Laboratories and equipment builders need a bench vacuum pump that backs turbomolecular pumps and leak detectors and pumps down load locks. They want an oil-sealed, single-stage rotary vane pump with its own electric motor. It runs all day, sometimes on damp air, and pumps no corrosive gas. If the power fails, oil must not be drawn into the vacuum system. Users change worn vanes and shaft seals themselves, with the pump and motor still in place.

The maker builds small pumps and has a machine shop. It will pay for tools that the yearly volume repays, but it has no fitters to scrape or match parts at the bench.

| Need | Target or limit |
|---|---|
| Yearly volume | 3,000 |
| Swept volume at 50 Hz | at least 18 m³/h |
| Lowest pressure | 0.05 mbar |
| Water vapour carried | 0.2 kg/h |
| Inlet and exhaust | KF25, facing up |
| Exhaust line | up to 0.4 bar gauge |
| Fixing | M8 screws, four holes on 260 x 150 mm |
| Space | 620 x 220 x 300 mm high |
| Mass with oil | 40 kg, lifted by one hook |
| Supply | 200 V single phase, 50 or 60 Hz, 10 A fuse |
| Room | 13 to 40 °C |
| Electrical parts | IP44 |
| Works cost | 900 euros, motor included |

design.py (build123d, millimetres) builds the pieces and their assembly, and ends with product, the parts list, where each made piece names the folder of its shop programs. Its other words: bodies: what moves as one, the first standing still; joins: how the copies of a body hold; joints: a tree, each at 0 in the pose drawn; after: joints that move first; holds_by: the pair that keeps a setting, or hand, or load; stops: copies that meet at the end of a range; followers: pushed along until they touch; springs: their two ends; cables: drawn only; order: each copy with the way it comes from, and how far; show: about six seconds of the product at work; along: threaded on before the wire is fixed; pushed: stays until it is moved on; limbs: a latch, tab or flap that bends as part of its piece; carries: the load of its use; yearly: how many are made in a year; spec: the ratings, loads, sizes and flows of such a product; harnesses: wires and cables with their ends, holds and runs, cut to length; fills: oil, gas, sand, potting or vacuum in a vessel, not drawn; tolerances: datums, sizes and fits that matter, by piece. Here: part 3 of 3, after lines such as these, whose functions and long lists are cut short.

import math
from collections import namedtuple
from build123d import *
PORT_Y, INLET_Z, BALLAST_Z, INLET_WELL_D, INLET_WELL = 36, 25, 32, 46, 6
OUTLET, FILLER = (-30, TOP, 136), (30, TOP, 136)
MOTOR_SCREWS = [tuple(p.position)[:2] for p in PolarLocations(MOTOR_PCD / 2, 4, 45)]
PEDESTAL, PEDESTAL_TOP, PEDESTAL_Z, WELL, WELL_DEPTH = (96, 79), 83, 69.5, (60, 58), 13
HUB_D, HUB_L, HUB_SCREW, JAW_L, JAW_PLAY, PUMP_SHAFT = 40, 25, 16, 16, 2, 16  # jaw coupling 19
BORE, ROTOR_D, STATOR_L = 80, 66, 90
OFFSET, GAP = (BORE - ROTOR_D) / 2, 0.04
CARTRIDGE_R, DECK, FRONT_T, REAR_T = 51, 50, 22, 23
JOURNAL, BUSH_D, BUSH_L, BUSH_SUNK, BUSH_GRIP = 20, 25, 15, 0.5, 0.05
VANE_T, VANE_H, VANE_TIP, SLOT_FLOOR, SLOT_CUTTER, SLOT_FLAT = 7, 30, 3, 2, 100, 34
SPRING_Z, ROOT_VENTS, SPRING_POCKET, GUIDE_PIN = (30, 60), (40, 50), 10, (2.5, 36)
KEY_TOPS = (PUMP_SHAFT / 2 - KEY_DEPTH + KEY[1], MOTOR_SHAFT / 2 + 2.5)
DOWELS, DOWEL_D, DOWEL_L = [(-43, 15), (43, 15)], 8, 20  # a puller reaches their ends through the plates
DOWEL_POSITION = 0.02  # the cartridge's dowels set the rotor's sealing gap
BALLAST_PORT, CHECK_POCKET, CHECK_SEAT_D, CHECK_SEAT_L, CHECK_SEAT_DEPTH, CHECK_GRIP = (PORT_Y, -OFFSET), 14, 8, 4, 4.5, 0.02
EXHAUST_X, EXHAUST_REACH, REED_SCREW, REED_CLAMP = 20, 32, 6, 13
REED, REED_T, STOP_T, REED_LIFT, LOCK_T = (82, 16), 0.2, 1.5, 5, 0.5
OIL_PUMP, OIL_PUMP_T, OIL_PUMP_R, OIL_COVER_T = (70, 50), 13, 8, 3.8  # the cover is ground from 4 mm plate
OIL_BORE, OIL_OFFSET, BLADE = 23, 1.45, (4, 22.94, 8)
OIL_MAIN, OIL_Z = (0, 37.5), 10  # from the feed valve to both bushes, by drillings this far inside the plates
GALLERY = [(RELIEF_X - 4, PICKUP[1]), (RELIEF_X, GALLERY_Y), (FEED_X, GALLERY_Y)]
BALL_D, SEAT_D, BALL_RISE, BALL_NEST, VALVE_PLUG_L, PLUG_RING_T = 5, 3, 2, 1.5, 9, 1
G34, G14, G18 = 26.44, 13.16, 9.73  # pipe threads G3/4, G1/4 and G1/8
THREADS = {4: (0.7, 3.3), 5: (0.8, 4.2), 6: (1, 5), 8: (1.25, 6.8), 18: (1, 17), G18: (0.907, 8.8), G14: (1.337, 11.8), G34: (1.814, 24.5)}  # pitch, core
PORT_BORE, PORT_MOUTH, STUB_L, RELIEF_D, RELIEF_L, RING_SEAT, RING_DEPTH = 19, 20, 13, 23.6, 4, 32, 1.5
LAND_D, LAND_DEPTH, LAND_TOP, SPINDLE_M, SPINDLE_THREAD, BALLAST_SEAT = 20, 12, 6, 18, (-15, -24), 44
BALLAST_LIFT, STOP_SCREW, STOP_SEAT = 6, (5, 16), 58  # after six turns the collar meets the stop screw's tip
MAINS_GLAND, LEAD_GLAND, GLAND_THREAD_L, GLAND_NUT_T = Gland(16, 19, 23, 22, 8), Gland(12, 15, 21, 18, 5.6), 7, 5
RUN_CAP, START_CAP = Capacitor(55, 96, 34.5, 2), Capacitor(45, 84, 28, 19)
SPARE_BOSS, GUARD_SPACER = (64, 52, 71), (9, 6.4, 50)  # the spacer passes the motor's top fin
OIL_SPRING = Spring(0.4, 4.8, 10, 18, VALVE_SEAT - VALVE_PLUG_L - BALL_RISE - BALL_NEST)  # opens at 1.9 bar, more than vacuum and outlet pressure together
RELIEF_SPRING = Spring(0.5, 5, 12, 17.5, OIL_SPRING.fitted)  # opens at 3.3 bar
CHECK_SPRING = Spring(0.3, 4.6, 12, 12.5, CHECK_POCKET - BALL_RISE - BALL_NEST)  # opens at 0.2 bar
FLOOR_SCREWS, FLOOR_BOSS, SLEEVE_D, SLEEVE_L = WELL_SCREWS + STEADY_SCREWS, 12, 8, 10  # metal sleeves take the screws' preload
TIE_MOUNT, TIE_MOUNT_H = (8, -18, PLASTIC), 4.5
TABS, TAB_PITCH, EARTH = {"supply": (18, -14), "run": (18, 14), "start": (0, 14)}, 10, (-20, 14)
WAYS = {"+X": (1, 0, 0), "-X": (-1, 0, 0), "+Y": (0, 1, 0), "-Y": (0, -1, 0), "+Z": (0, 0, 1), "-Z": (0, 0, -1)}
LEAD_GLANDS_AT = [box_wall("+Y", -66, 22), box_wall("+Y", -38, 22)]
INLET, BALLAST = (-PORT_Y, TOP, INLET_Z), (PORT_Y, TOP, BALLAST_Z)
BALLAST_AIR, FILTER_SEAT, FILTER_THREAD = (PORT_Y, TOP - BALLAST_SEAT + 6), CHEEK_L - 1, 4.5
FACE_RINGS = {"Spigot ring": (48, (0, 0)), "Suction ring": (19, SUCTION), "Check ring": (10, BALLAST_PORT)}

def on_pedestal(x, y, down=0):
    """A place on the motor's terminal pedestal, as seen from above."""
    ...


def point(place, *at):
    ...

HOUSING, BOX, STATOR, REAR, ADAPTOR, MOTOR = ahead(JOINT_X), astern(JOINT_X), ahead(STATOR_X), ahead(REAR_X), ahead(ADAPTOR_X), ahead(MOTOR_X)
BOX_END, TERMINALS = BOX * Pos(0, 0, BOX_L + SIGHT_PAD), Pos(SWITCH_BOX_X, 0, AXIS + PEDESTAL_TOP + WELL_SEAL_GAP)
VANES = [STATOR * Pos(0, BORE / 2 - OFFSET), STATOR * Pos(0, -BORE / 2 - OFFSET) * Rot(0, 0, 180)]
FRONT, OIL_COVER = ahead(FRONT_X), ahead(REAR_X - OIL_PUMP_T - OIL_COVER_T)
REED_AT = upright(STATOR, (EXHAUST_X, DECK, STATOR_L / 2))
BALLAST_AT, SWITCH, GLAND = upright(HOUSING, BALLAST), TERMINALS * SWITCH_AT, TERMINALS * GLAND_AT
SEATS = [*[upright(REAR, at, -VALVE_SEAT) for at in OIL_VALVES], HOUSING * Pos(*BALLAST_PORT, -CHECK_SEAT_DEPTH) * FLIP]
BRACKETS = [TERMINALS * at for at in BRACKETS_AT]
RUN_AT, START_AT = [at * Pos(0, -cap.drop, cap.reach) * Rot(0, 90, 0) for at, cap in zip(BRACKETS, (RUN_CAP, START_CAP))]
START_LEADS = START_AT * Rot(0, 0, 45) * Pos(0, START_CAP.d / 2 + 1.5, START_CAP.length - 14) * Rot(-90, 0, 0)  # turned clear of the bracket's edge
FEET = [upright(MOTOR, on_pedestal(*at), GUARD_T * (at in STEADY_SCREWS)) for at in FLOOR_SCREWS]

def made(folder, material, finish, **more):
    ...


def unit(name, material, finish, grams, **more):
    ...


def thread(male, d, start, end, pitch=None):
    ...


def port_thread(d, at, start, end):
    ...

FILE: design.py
def dowel_places(face_z, bore, *levels):
    """Dowel holes at those levels, held to a ground face, the bore and the first of them."""
    holes = [{"at": [*at, z], "d": DOWEL_D, "size": "H7", "position": DOWEL_POSITION} for z in levels for at in DOWELS]
    return {"datums": [[0, -CARTRIDGE_R, face_z], bore, holes[0]["at"]], "features": [{"at": bore, "size": "H7"}, *holes]}


def gland_part(name, grams, size, thread_to):
    return unit(name, "pa6", "black plastic", grams, threads=[thread(thread_to < 0, size.thread, (0, 0, 0), (0, 0, thread_to), 1.5)])


def copies(name, last, first=1):
    return [f"{name}-{k}" for k in range(first, last + 1)]


def put(names, way, travel=40):
    return {"put": [names] if isinstance(names, str) else names, "from": list(WAYS[way] if isinstance(way, str) else way), "travel": travel}


def group(name, first, *steps):
    return {"group": name, "steps": [{"put": [first] if isinstance(first, str) else first}, *steps]}


def outward(place, sign=1):
    return [round(sign * v, 5) for v in Plane(place).z_dir]


def motor_tabs(name):
    return {"on": "Terminal tabs-1", "by": "spade 6.3", "at": point(MOTOR, *on_pedestal(*TABS[name], WELL_DEPTH - 9)), "out": [0, 0, 1], "row": [0, 1, 0], "pitch": TAB_PITCH}


def switch_tabs(y):
    return {"on": "Switch body-1", "by": "spade 6.3", "at": point(SWITCH, 0, y, -22), "out": outward(SWITCH, -1), "row": [1, 0, 0], "pitch": 11}


def capacitor_leads(name, copy, at, out, gland, outside, inside, amps):
    place = TERMINALS * LEAD_GLANDS_AT[gland]
    return {"name": f"{name.title()} leads", "after": "Earth screw-1",
            "ends": {"cap": {"on": copy, "by": "lead", "at": at, "out": out, "row": [1, 0, 0], "pitch": 2.6}, "tabs": {**motor_tabs(name), "fitted_in_place": True}},
            "holds": {"wall": {"by": f"Lead gland-{gland + 1}", "at": point(place, 0, 0, 7), "along": outward(place)}},
            "runs": [["cap", outside, "wall", inside, "tabs"]],
            "cables": [{"kind": "2x0.75 grey mains cable", "d": LEAD_GLAND.cable, "from": "cap", "to": "tabs",
                        "cores": [[f"{name} 1", "1", "1", "black", amps], [f"{name} 2", "2", "2", "white", amps]]}]}


PAINT = "#dcdcd6 paint"
# A 100/200 V motor, linked for 200 V. Its auxiliary winding and both capacitors lie across one half of the main winding, and so work from 100 V.
MOTOR_UNIT = ("single-phase induction motor IEC 80 B14, 200 V 750 W, 4 poles, dual voltage with the main halves in series "
              "and the auxiliary circuit across one half, with start switch and thermal protector")
SWITCH_UNIT = "rocker switch 2-pole 20 A 250 V, motor load 8 A, with sealing boot, cut-out 30.2 x 22.2"
START_UNIT = "motor start capacitor 400 uF 125 V, 45 x 84, end cap with leads, M8 stud"
STUB = [thread(True, G34, (0, 0, -RELIEF_L), (0, 0, -STUB_L))]
STUD = [thread(True, 8, (0, 0, 0), (0, 0, -10))]
MOTOR_PARTS = ["Motor frame-1", "Motor cowl-1", "Motor shaft-1", "Rating plate-1", "Terminal board-1", "Terminal tabs-1"]
BALL_VALVES = [("oil feed", "Oil valve spring-1", OIL_SPRING, "Rear plate-1"), ("oil relief", "Relief spring-1", RELIEF_SPRING, "Rear plate-1"),
               ("ballast check", "Check spring-1", CHECK_SPRING, "Check seat-1")]
BALLAST_OPEN = 360 * BALLAST_LIFT / THREADS[SPINDLE_M][0]

product = {
    "name": "Single-stage rotary vane vacuum pump",
    "yearly": 3000,
    "pieces": {
        "Baseplate": made("baseplate", "aluminium A380", PAINT),
        "Housing": made("housing", "aluminium A356", PAINT, threads=[port_thread(G34, INLET, INLET_WELL + RING_DEPTH, 22), port_thread(SPINDLE_M, BALLAST, LAND_DEPTH, 26.5)]),
        "Oil box": made("oil_box", "aluminium A380", PAINT, threads=[port_thread(G34, at, RING_DEPTH, 16) for at in (OUTLET, FILLER)]),
        "Motor adaptor": made("motor_adaptor", "aluminium A380", PAINT),
        "Side panel": made("side_panel", "PA6", "#cdb78c plastic"),
        "Stator": made("stator", "cast iron", "cast iron"),
        "Front plate": made("front_plate", "cast iron", "cast iron"),
        "Rear plate": made("rear_plate", "cast iron", "cast iron"),
        "Bush": made("bush", "bronze CuSn12", "bronze"),
        "Rotor": made("rotor", "steel C45", "steel"),
        "Vane": made("vane", "phenolic laminate", "#6b4a2b plastic"),
        "Vane spring": made("vane_spring", "spring steel", "steel"),
        "Oil pump body": made("oil_pump_body", "cast iron", "cast iron"),
        "Oil pump cover": made("oil_pump_cover", "mild steel S235", "steel"),
        "Oil pump vane": made("oil_pump_vane", "phenolic laminate", "#6b4a2b plastic"),
        "Oil valve spring": made("oil_valve_spring", "spring steel", "steel"),
        "Relief spring": made("relief_spring", "spring steel", "steel"),
        "Check seat": made("check_seat", "stainless steel 303", "stainless steel"),
        "Check spring": made("check_spring", "stainless steel 304", "stainless steel"),
        "Exhaust reed": made("exhaust_reed", "stainless spring steel 301", "stainless steel"),
        "Reed stop": made("reed_stop", "stainless steel 304", "stainless steel"),
        "Baffle": made("baffle", "stainless steel 304", "stainless steel"),
        "Mesh tray": made("mesh_tray", "stainless steel 304", "stainless steel"),
        "Inlet flange": made("inlet_flange", "stainless steel 304", "stainless steel", threads=STUB),
        "Outlet flange": made("outlet_flange", "aluminium 6061-T6", "black", threads=STUB),
        "Filler plug": made("filler_plug", "PA6-GF30", "#383d47 plastic", threads=[thread(True, G34, (0, 0, -RING_DEPTH), (0, 0, -STUB_L))]),
        "Ballast spindle": made("ballast_spindle", "stainless steel 303", "stainless steel", threads=[thread(True, SPINDLE_M, *[(0, 0, z) for z in SPINDLE_THREAD])]),
        "Ballast knob": made("ballast_knob", "PA6", "#666b6e plastic"),
        "Glass gasket": made("glass_gasket", "rubber NBR", "black rubber"),
        "Well gasket": made("well_gasket", "foam", "grey rubber"),
        "Sight glass": made("sight_glass", "borosilicate glass 3.3", "clear"),
        "Bezel": made("bezel", "stainless steel 304", "stainless steel"),
        "Pump fan": made("pump_fan", "PA6-GF30", "black plastic"),
        "Lifting plate": made("lifting_plate", "mild steel S235", PAINT),
        "Hose bracket": made("hose_bracket", "steel DC01", "#8b8884 paint"),
        "Run bracket": made("run_bracket", "structural steel S355", PAINT),
        "Start bracket": made("start_bracket", "structural steel S355", PAINT),
        "Run guard": made("run_guard", "structural steel S355", "zinc steel"),  # bare of paint, so that the screws earth them
        "Start guard": made("start_guard", "structural steel S355", "zinc steel"),
        "Guard spacer": made("guard_spacer", "mild steel S235", "zinc steel"),
        "Switch box": made("switch_box", "PC-ABS V0", "#d6d6d4 plastic"),
        "Switch box lid": made("switch_box_lid", "PC-ABS V0", "#d6d6d4 plastic"),
        "Motor frame": unit(MOTOR_UNIT, "aluminium", PAINT, 12000, threads=[
            *[thread(False, 6, (*at, 0), (*at, 12)) for at in MOTOR_SCREWS],
            *[thread(False, 4, on_pedestal(*at), on_pedestal(*at, 12)) for at in FLOOR_SCREWS],
            thread(False, 6, SPARE_BOSS, (SPARE_BOSS[0] - 10, *SPARE_BOSS[1:])),
            thread(False, 4, on_pedestal(*EARTH, WELL_DEPTH), on_pedestal(*EARTH, WELL_DEPTH + 10))]),
        "Motor cowl": unit(MOTOR_UNIT, "PP", PAINT, 150),
        "Motor shaft": unit(MOTOR_UNIT, "steel C45", "steel", 1000),
        "Rating plate": unit(MOTOR_UNIT, "aluminium", "#8f918d paint", 8),
        "Terminal board": unit(MOTOR_UNIT, "bakelite", "black plastic", 12),
        "Terminal tabs": unit(MOTOR_UNIT, "brass", "brass", 2),
        "Pump hub": unit("jaw coupling hub, size 19, bore 16, keyed", "steel", "steel", 225, threads=[thread(False, 5, (0, KEY_TOPS[0] + 0.3, HUB_SCREW), (0, HUB_D / 2, HUB_SCREW))]),
        "Motor hub": unit("jaw coupling hub, size 19, bore 19, keyed", "steel", "steel", 210, threads=[thread(False, 5, (0, KEY_TOPS[1] + 0.3, HUB_SCREW), (0, HUB_D / 2, HUB_SCREW))]),
        "Coupling insert": unit("jaw coupling spider, size 19, 17 N m", "polyurethane rubber", "red rubber", 12),
        "Key": unit("parallel key DIN6885 A 5 x 5 x 20, steel C45", "steel C45", "bright steel", 3.7),
        "Shaft seal": unit("rotary shaft seal 20 x 35 x 6, pressure type for 5 bar, FKM", "rubber FKM", "black rubber", 9),
        "Circlip": unit("bore circlip DIN 472 35 x 1.5, groove 37 x 1.6", "spring steel", "blackened spring steel", 3.3),
        "Box ring": unit("endless O-ring cord 2 mm, 600 long, FKM", "rubber FKM", "black rubber", 3.5),
        "Ballast filter": unit("flat breather filter G1/8, sintered bronze in brass", "brass", "brass", 5, threads=[thread(True, G18, (0, 0, 0), (0, 0, -FILTER_THREAD))]),
        "Inlet screen": unit("gauze filter cup 24 x 7.8, stainless", "stainless steel 304", "stainless steel", 4),
        "Oil strainer": unit("rimmed gauze filter disc 14, stainless", "stainless steel 304", "stainless steel", 1),
        "Mesh pad": unit("demister pad 86 x 33 x 14, stainless wool felt", "stainless wool felt", "stainless steel", 15),
        "Drain plug": unit("screw plug DIN908 G1/4, steel, hexagon socket 6", "mild steel S235", "blackened steel", 16, threads=[thread(True, G14, (0, 0, 0), (0, 0, -12))]),
        "Drain washer": unit("flat sealing ring DIN 7603 14 x 18 x 1.5, copper", "copper", "copper", 1.3),
        "Plug washer": unit("flat sealing ring DIN 7603 8 x 11.5 x 1, copper, for M8", "copper", "copper", 0.45),
        "Switch body": unit(SWITCH_UNIT, "pa66", "black plastic", 12),
        "Switch rocker": unit(SWITCH_UNIT, "pa66", "black plastic", 4),
        "Switch boot": unit(SWITCH_UNIT, "silicone", "clear", 3),
        "Cable gland": gland_part("cable gland M16 x 1.5, cable 4.5 to 10 mm, nylon", 6.4, MAINS_GLAND, -GLAND_THREAD_L),
        "Gland nut": gland_part("locknut M16 x 1.5, nylon", 1.3, MAINS_GLAND, GLAND_NUT_T),
        "Lead gland": gland_part("cable gland M12 x 1.5, cable 3.5 to 7 mm, nylon", 3.8, LEAD_GLAND, -GLAND_THREAD_L),
        "Lead gland nut": gland_part("locknut M12 x 1.5, nylon", 0.8, LEAD_GLAND, GLAND_NUT_T),
        **{name: unit("serrated lock washer DIN 6798 A 4.3", "spring steel", "zinc steel", 0.15) for name in ("Lock washer", "Earth lock washer")},
        "Stud washer": unit("serrated lock washer DIN 6798 A 8.4", "spring steel", "zinc steel", 0.75),
        "Floor sleeve": unit("aluminium round spacer M4 x 10, plain, outside 8", "aluminium", "plain aluminium", 1),
        "Floor washer": unit("large or penny washer ISO7093 M4, 12 x 1, zinc steel", "mild steel", "zinc steel", 0.8),
        "Tie mount": unit("self-adhesive cable tie mount 19 x 19, nylon", "pa66", "white plastic", 0.8),
        "Run capacitor": unit("motor run capacitor 80 uF 250 V, 55 x 96, leads, M8 stud", "PP", "#c9cacc plastic", 220, threads=STUD),
        "Start capacitor": unit(START_UNIT, "PP", "#c9cacc plastic", 160, threads=STUD),
        "Capacitor cap": unit(START_UNIT, "PP", "#3f86c0 plastic", 10),
        "Pad": {"bought": "FOOT 25x12"},
        "Valve ball": {"bought": "BALL 5"},
        "Dowel": {"bought": "ISO2338 5x16"},
        "Cartridge dowel": {"bought": "ISO2338 8x20"},
        "Guide pin": {"bought": "ISO2338 2.5x36"},
        **{name: {"bought": f"ORING {size}", "material": "rubber FKM"} for name, size in {
            "Port ring": "26.5x2", "Spindle ring": "17x2", "Seat ring": "8x3", **{name: f"{bore}x2" for name, (bore, _) in FACE_RINGS.items()}}.items()},
        "Base screw": {"bought": "ISO4762 M8x20"},
        "Box screw": {"bought": "ISO4762 M8x35", "finish": PAINT},
        "Adaptor screw": {"bought": "ISO4762 M8x30"},
        "Cartridge bolt": {"bought": "ISO4762 M8x150"},
        "Motor screw": {"bought": "ISO4762 M6x16"},
        "Guard screw": {"bought": "ISO4762 M6x60"},
        "Oil pump screw": {"bought": "ISO4762 M5x25"},
        "Stop screw": {"bought": "ISO4762 M5x16"},
        "Panel screw": {"bought": "ISO10642 M5x20", "finish": "blackened steel"},
        "Lifting bolt": {"bought": "ISO4017 M8x50"},
        "Washer": {"bought": "ISO7089 M8"},
        "Valve plug": {"bought": "ISO4762 M8x10"},
        "Hub screw": {"bought": "ISO4026 M5x8"},
        **{f"{name} screw": {"bought": "ISO7045 M4x10"} for name in ("Reed", "Baffle")},
        "Floor screw": {"bought": "ISO7045 M4x20"},
        "Bracket screw": {"bought": "ISO7045 M4x12"},
        **{f"{name} screw": {"bought": "ISO7045 M4x8"} for name in ("Bezel", "Earth")},
        "Lid screw": {"bought": "TAPPING 3.5x13"},
        "Bracket nut": {"bought": "ISO10511 M4"},
        "Stud nut": {"bought": "ISO4035 M8"},
    },
    "bodies": {
        "frame": ["Baseplate-1"],
        "rotor": ["Rotor-1", "Key-1", "Pump hub-1", "Coupling insert-1", "Motor hub-1", *copies("Hub screw", 2), "Pump fan-1", "Motor shaft-1"],
        "vane 1": ["Vane-1", *copies("Vane spring", 2)],
        "vane 2": ["Vane-2", *copies("Guide pin", 2)],  # the pins float in the springs and always reach into both vanes; they move with one
        "oil vane": ["Oil pump vane-1"],
        "ballast": ["Ballast spindle-1", "Ballast knob-1", "Spindle ring-1", "Seat ring-1"],
        "rocker": ["Switch rocker-1"],
        **{name: [f"Valve ball-{k}"] for k, (name, *_) in enumerate(BALL_VALVES, 1)},
    },
    "joins": [
        *[[copy, "Baseplate-1", "glue"] for copy in copies("Pad", 4)],
        # Dowels are m6 in H7, a light drive fit, and shut in; they and the seals' rubber rims are drawn at nominal size
        *[[copy, "Stator-1", "press"] for copy in copies("Cartridge dowel", 4)],
        *[[copy, "Housing-1", "press"] for copy in copies("Dowel", 2)],
        *[[copy, "Front plate-1", "press"] for copy in ("Bush-1", "Shaft seal-1", "Shaft seal-2", "Check seat-1")],
        *[[copy, "Rear plate-1", "press"] for copy in ("Bush-2", "Shaft seal-3", "Dowel-3", "Dowel-4")],
        ["Oil strainer-1", "Oil pump cover-1", "press"], ["Ballast spindle-1", "Ballast knob-1", "press"],
        ["Circlip-1", "Front plate-1", "snap"], ["Switch body-1", "Switch box-1", "snap"], ["Tie mount-1", "Switch box-1", "glue"],
    ],
    "joints": [
        {"name": "rotor", "type": "hinge", "on": "frame", "moves": "rotor", "at": point(STATOR, 0, 0, STATOR_L + BUSH_L / 2), "axis": [1, 0, 0]},
        {"name": "vane 1", "type": "slide", "on": "rotor", "moves": "vane 1", "at": point(VANES[0], 0, -20, STATOR_L / 2), "axis": [0, 0, 1], "range": [0, 2 * OFFSET]},
        {"name": "vane 2", "type": "slide", "on": "rotor", "moves": "vane 2", "at": point(VANES[1], 0, -20, STATOR_L / 2), "axis": [0, 0, 1], "range": [0, 2 * OFFSET]},
        {"name": "oil vane", "type": "slide", "on": "rotor", "moves": "oil vane", "at": point(REAR, 0, 0, BLADE[2] / 2 - OIL_PUMP_T), "axis": [0, 0, 1], "range": [0, 2 * OIL_OFFSET]},
        {"name": "ballast", "type": "screw", "on": "frame", "moves": "ballast", "at": point(BALLAST_AT, 0, 0, SPINDLE_THREAD[0]), "axis": [0, 0, 1],
         "pitch": THREADS[SPINDLE_M][0], "range": [0, BALLAST_OPEN], "holds_by": ["Spindle ring-1", "Housing-1"]},
        {"name": "rocker", "type": "hinge", "on": "frame", "moves": "rocker", "at": point(SWITCH, 0, 0, 3), "axis": [-1, 0, 0], "range": [0, 16],
         "holds_by": ["Switch rocker-1", "Switch body-1"]},
        # The flow lifts a ball no further than this; its only hard stop is its spring going solid
        *[{"name": name, "type": "slide", "on": "frame", "moves": name, "at": point(seat, 0, 0, BALL_RISE), "axis": outward(seat), "range": [0, 1.5], "holds_by": "load"}
          for (name, *_), seat in zip(BALL_VALVES, SEATS)],
    ],
    "limbs": [{"name": name, "of": "Exhaust reed-1", "box": [[min(s * REED_CLAMP, s * 45), -10, -1], [max(s * REED_CLAMP, s * 45), 10, 1]],
               "at": point(REED_AT, s * REED_CLAMP, 0, REED_T), "axis": [0, -s, 0], "range": [0, REED_LIFT]} for name, s in (("rear reed", -1), ("front reed", 1))],
    "stops": [
        {"joint": "ballast", "at": 0, "between": ["Ballast spindle-1", "Housing-1"]},
        {"joint": "ballast", "at": BALLAST_OPEN, "between": ["Ballast spindle-1", "Stop screw-1"]},
        *[{"joint": name, "at": 0, "between": [f"Valve ball-{k}", seat]} for k, (name, _, _, seat) in enumerate(BALL_VALVES, 1)],
        *[{"joint": name, "at": REED_LIFT, "between": [name, "Reed stop-1"]} for name in ("rear reed", "front reed")],
    ],
    "followers": [
        {"joint": "vane 1", "between": ["Vane-1", "Stator-1"], "toward": 1},
        {"joint": "vane 2", "between": ["Vane-2", "Stator-1"], "toward": -1},
        {"joint": "oil vane", "between": ["Oil pump vane-1", "Oil pump body-1"], "pushed": True},
    ],
    "springs": [
        *[{"copy": f"Vane spring-{k}", "from": ["vane 1", point(VANES[0], 0, SPRING_POCKET - VANE_H, z)],
           "to": ["vane 2", point(VANES[1], 0, SPRING_POCKET - VANE_H, z)]} for k, z in enumerate(SPRING_Z, 1)],
        *[{"copy": copy, "from": [name, point(seat, 0, 0, BALL_RISE + BALL_NEST)], "to": ["frame", point(seat, 0, 0, BALL_RISE + BALL_NEST + spring.fitted)]}
          for (name, copy, spring, _), seat in zip(BALL_VALVES, SEATS)],
    ],
    "harnesses": [  # live wires are sleeved or sheathed and their spades insulated, as the brackets' screws have no earth
        # The mains lead ends at the gland; it runs on to a supply that is fused at 10 A
        {"name": "Mains", "after": "Earth screw-1",
         "ends": {"supply": {"by": "open", "at": point(GLAND, 0, 0, MAINS_GLAND.high + 1), "out": outward(GLAND, -1)},
                  "strip": {"by": "strip", "at": point(GLAND, 0, 0, -18), "along": outward(GLAND, -1)},
                  "switch": switch_tabs(7),
                  "earth": {"on": "Earth screw-1", "by": "ring M4", "at": point(MOTOR, *on_pedestal(*EARTH, WELL_DEPTH)), "out": [0, -1, 0], "row": [0, 0, 1]}},
         "holds": {"gland": {"by": "Cable gland-1", "at": point(GLAND, 0, 0, 8), "along": outward(GLAND)},
                   "tie": {"tie": "Tie mount-1", "at": point(TERMINALS * Pos(TIE_MOUNT), 0, 0, TIE_MOUNT_H + 3), "along": [1, 0, 0]}},
         "runs": [["supply", 16, "gland", 26, "strip"], {"via": ["strip", 94, "tie", 72, "switch"], "cover": "sleeve"}, ["strip", 125, "earth"]],
         "cables": [{"kind": "3x1.0 mains cable", "d": MAINS_GLAND.cable, "from": "supply", "to": "strip",
                     "cores": [["L", "1", "1", "brown", 6], ["N", "2", "2", "blue", 6], ["PE", "3", "3", "green-yellow", 0]]}],
         "wires": [["L", "strip.1", "switch.1", "1 mm2 brown", 6], ["N", "strip.2", "switch.2", "1 mm2 blue", 6], ["PE", "strip.3", "earth.1", "1 mm2 green-yellow"]]},
        {"name": "Motor feed", "after": "Earth screw-1",
         "ends": {"switch": switch_tabs(-7), "motor": motor_tabs("supply")},
         "runs": [{"via": ["switch", 125, "motor"], "cover": "sleeve"}],
         "wires": [["U1", "switch.1", "motor.1", "1 mm2 brown", 6], ["U2", "switch.2", "motor.2", "1 mm2 blue", 6]]},
        capacitor_leads("run", "Run capacitor-1", point(RUN_AT, 0, 0, RUN_CAP.length), [0, 1, 0], 0, 115, 140, 5),
        capacitor_leads("start", "Capacitor cap-1", point(START_LEADS, 0, 0, 0), outward(START_LEADS), 1, 158, 135, 1),
    ],
    "order": [
        group("stand", "Housing-1", put("Baseplate-1", "-Z"), put(copies("Base screw", 4) + copies("Pad", 4), "-Z"), put(copies("Dowel", 2) + ["Ballast filter-1"], "+X")),
        {"put": ["@stand"]},
        group("rotor set", "Rotor-1", put("Vane-2", "-Z"), put(copies("Vane spring", 2), "+Z", 70), put(copies("Guide pin", 2), "+Z", 70), put("Vane-1", "+Z")),
        group("rear cover", "Rear plate-1", put("Bush-2", "+X"), put(copies("Dowel", 4, 3), "-X"), put(copies("Valve ball", 2), "+Z"),
              put(["Oil valve spring-1", "Relief spring-1"], "+Z"), put(copies("Plug washer", 3), "+Z"), put(copies("Valve plug", 3), "+Z")),
        group("barrel", "Stator-1", put(copies("Cartridge dowel", 2), "+X"), put(copies("Cartridge dowel", 4, 3), "-X"),
              put("Exhaust reed-1", "+Z"), put("Reed stop-1", "+Z"), put(copies("Lock washer", 2), "+Z"), put(copies("Reed screw", 2), "+Z")),
        group("demister", "Baffle-1", put("Mesh pad-1", "-Z", 50)),
        group("cartridge", "Front plate-1", put("Bush-1", "-X"), put("Plug washer-4", "+Z"), put("Valve plug-4", "+Z"),
              put("Check spring-1", "+X"), put("Valve ball-3", "+X"), put("Check seat-1", "+X"),
              put("@rotor set", "-X", 80), put("@barrel", "-X", 140), put("@rear cover", "-X", 50),
              put("Shaft seal-1", "+X", 60), put("Shaft seal-2", "+X", 60), put("Circlip-1", "+X", 60),  # over a sleeve, with vacuum grease between them
              put("Shaft seal-3", "-X"), put("Oil pump body-1", "-X"), put("Oil pump vane-1", "-X"), put("Oil pump cover-1", "-X"),
              put(copies("Oil pump screw", 2) + ["Oil strainer-1"], "-X"),
              put("Mesh tray-1", "+Z"), put("@demister", "+Z"), put(copies("Lock washer", 4, 3), "+Z"), put(copies("Baffle screw", 2), "+Z", 50),
              put("Key-1", "+Z"), put("Pump hub-1", "+X"), put("Hub screw-1", "+Z")),
        put([f"{name}-1" for name in FACE_RINGS], "-X"), put("@cartridge", "-X", 80), put(copies("Cartridge bolt", 4), "-X", 160), put("Coupling insert-1", "+X"),
        group("drive", MOTOR_PARTS, put("Motor adaptor-1", "-X", 50), put(copies("Motor screw", 4), "-X"),
              put("Pump fan-1", "-X", 50), put("Motor hub-1", "-X"), put("Hub screw-2", "+Z")),
        put("@drive", "+X", 60), put(copies("Adaptor screw", 2), "+X"), put("Lifting plate-1", "+Z"), put("Hose bracket-1", "+Z"),
        put(copies("Washer", 2), "+X"), put(copies("Lifting bolt", 2), "+X", 60),
        group("sump", "Oil box-1", put("Glass gasket-1", "-X"), put("Sight glass-1", "-X"), put("Glass gasket-2", "-X"), put("Bezel-1", "-X"),
              put(copies("Bezel screw", 4) + ["Drain washer-1"], "-X"), put("Drain plug-1", "-X")),
        put("Box ring-1", "-X", 170), put("@sump", "-X", 170), put(copies("Box screw", 2), "-X", 190),
        *[{"put": [f"Box screw-{k}"], "path": [[-40, 0, 0], [0, y, 0]]} for k, y in ((3, 40), (4, -40))],
        put("Inlet screen-1", "+Z"), put(copies("Port ring", 3), "+Z"), put(["Inlet flange-1", "Outlet flange-1", "Filler plug-1"], "+Z"),
        group("ballast valve", "Ballast spindle-1", put(["Spindle ring-1", "Seat ring-1"], "-Z", 50), put("Ballast knob-1", "+Z")),
        put("@ballast valve", "+Z", 60), put("Stop screw-1", "+Y"),
        put("Side panel-1", "-Y"), put("Panel screw-1", "-Y"), put("Side panel-2", "+Y"), put("Panel screw-2", "+Y"),
        group("switch gear", "Switch box-1", put("Run bracket-1", outward(BRACKETS[0])), put(copies("Bracket screw", 2), outward(BRACKETS[0])),
              put(copies("Bracket nut", 2), outward(BRACKETS[0], -1), 7),
              put("Run capacitor-1", "+Y"), put("Stud washer-1", "-Y"), put("Stud nut-1", "-Y")),
        put("Well gasket-1", "+Z"), put("Run guard-1", "+Z"), put("@switch gear", "+Z"), put("Tie mount-1", "+Z", 70),
        *[put(copies(f"Floor {name}", len(FEET)), "+Z", 70) for name in ("sleeve", "washer", "screw")],
        put(["Switch body-1", "Switch rocker-1", "Switch boot-1"], outward(SWITCH)), put("Cable gland-1", outward(GLAND)), put("Gland nut-1", outward(GLAND, -1), 8),
        put(copies("Lead gland", 2), outward(BRACKETS[1])), put(copies("Lead gland nut", 2), outward(BRACKETS[1], -1), 8),
        put("Start bracket-1", outward(BRACKETS[1])), put(copies("Bracket screw", 4, 3), outward(BRACKETS[1])),
        put(copies("Bracket nut", 4, 3), outward(BRACKETS[1], -1), 7),
        put(["Start capacitor-1", "Capacitor cap-1"], "-X", 15), put("Stud washer-2", "+X", 12), put("Stud nut-2", "+X", 12),
        put("Guard spacer-1", "+Y"), put("Start guard-1", "+Y"), put("Guard screw-1", "+Y", 70),
        put("Earth lock washer-1", "+Z", 70), put("Earth screw-1", "+Z", 75),  # the earth wire's ring goes under them in this step
        put("Switch box lid-1", "+Z"), put(copies("Lid screw", 4), "+Z"),
    ],
    "show": [
        {"move": {"rocker": 16}, "seconds": 0.5},
        {"move": {"rotor": 360, "oil feed": 1.5, "oil relief": 1, "rear reed": REED_LIFT, "front reed": REED_LIFT}, "seconds": 1.5, "steady": True},
        {"move": {"rotor": 900, "ballast": BALLAST_OPEN / 2, "ballast check": 1.5}, "seconds": 2, "steady": True},
        {"move": {"rotor": 1440, "ballast": 0, "ballast check": 0, "rear reed": 0, "front reed": 0}, "seconds": 2, "steady": True},
    ],
    "tolerances": {  # each pair of dowel holes is cut in one set-up, and placed from the bore
        "Front plate": dowel_places(0, [0, -BUSH_D / 2, BUSH_L / 2], DOWEL_L / 4),
        "Stator": dowel_places(STATOR_L, [0, -OFFSET - BORE / 2, STATOR_L / 2], STATOR_L - DOWEL_L / 4, DOWEL_L / 4),
        "Rear plate": dowel_places(REAR_T, [0, -BUSH_D / 2, REAR_T - BUSH_L / 2], REAR_T - DOWEL_L / 4),
    },
    "fills": [{"in": "Oil box-1", "of": "mineral oil", "litres": 1.1}],
    "carries": [{"on": ["Lifting plate-1"], "newtons": 350, "way": [0, 0, 1]}],
    "spec": {
        "mates": [["Inlet flange-1", "KF25 flange"], ["Outlet flange-1", "KF25 flange"]],
        "vacuum": ["Inlet flange-1", "Inlet screen-1", "Housing-1", "Front plate-1", "Stator-1", "Rear plate-1", "Rotor-1", "Port ring-1", "Suction ring-1",
                   *[copy for name in ("Vane", "Vane spring", "Guide pin", "Bush") for copy in copies(name, 2)]],
        "mbar": 0.03, "range_c": [13, 40], "rpm": 1440, "volts": 200, "watts": 750, "ip": 44, "grams": 32000,
        "loads": [{"joint": "rotor", "newton_metres": 5}, {"in": "Oil box-1", "bar": 0.5}],
        "flows": [
            {"of": "air", "in": point(HOUSING, *INLET), "out": point(STATOR, -PORT_Y, -OFFSET, STATOR_L / 2)},
            {"of": "air", "in": point(STATOR, PORT_Y, -OFFSET, STATOR_L / 2), "out": point(BOX, *OUTLET), "open": {"rear reed": REED_LIFT, "front reed": REED_LIFT}},
            {"of": "air", "in": point(HOUSING, *BALLAST_AIR, FILTER_SEAT), "out": point(STATOR, *BALLAST_PORT, STATOR_L + 2),
             "open": {"ballast": BALLAST_OPEN, "ballast check": 1.5}, "shut": {"ballast": 0, "ballast check": 1.5}},
            {"of": "mineral oil", "in": point(REAR, *GALLERY[2], -2), "out": point(FRONT, 0, BUSH_D / 2 + 3, OIL_Z), "open": {"oil feed": 1.5}, "shut": {"oil feed": 0}},
        ],
    },
}
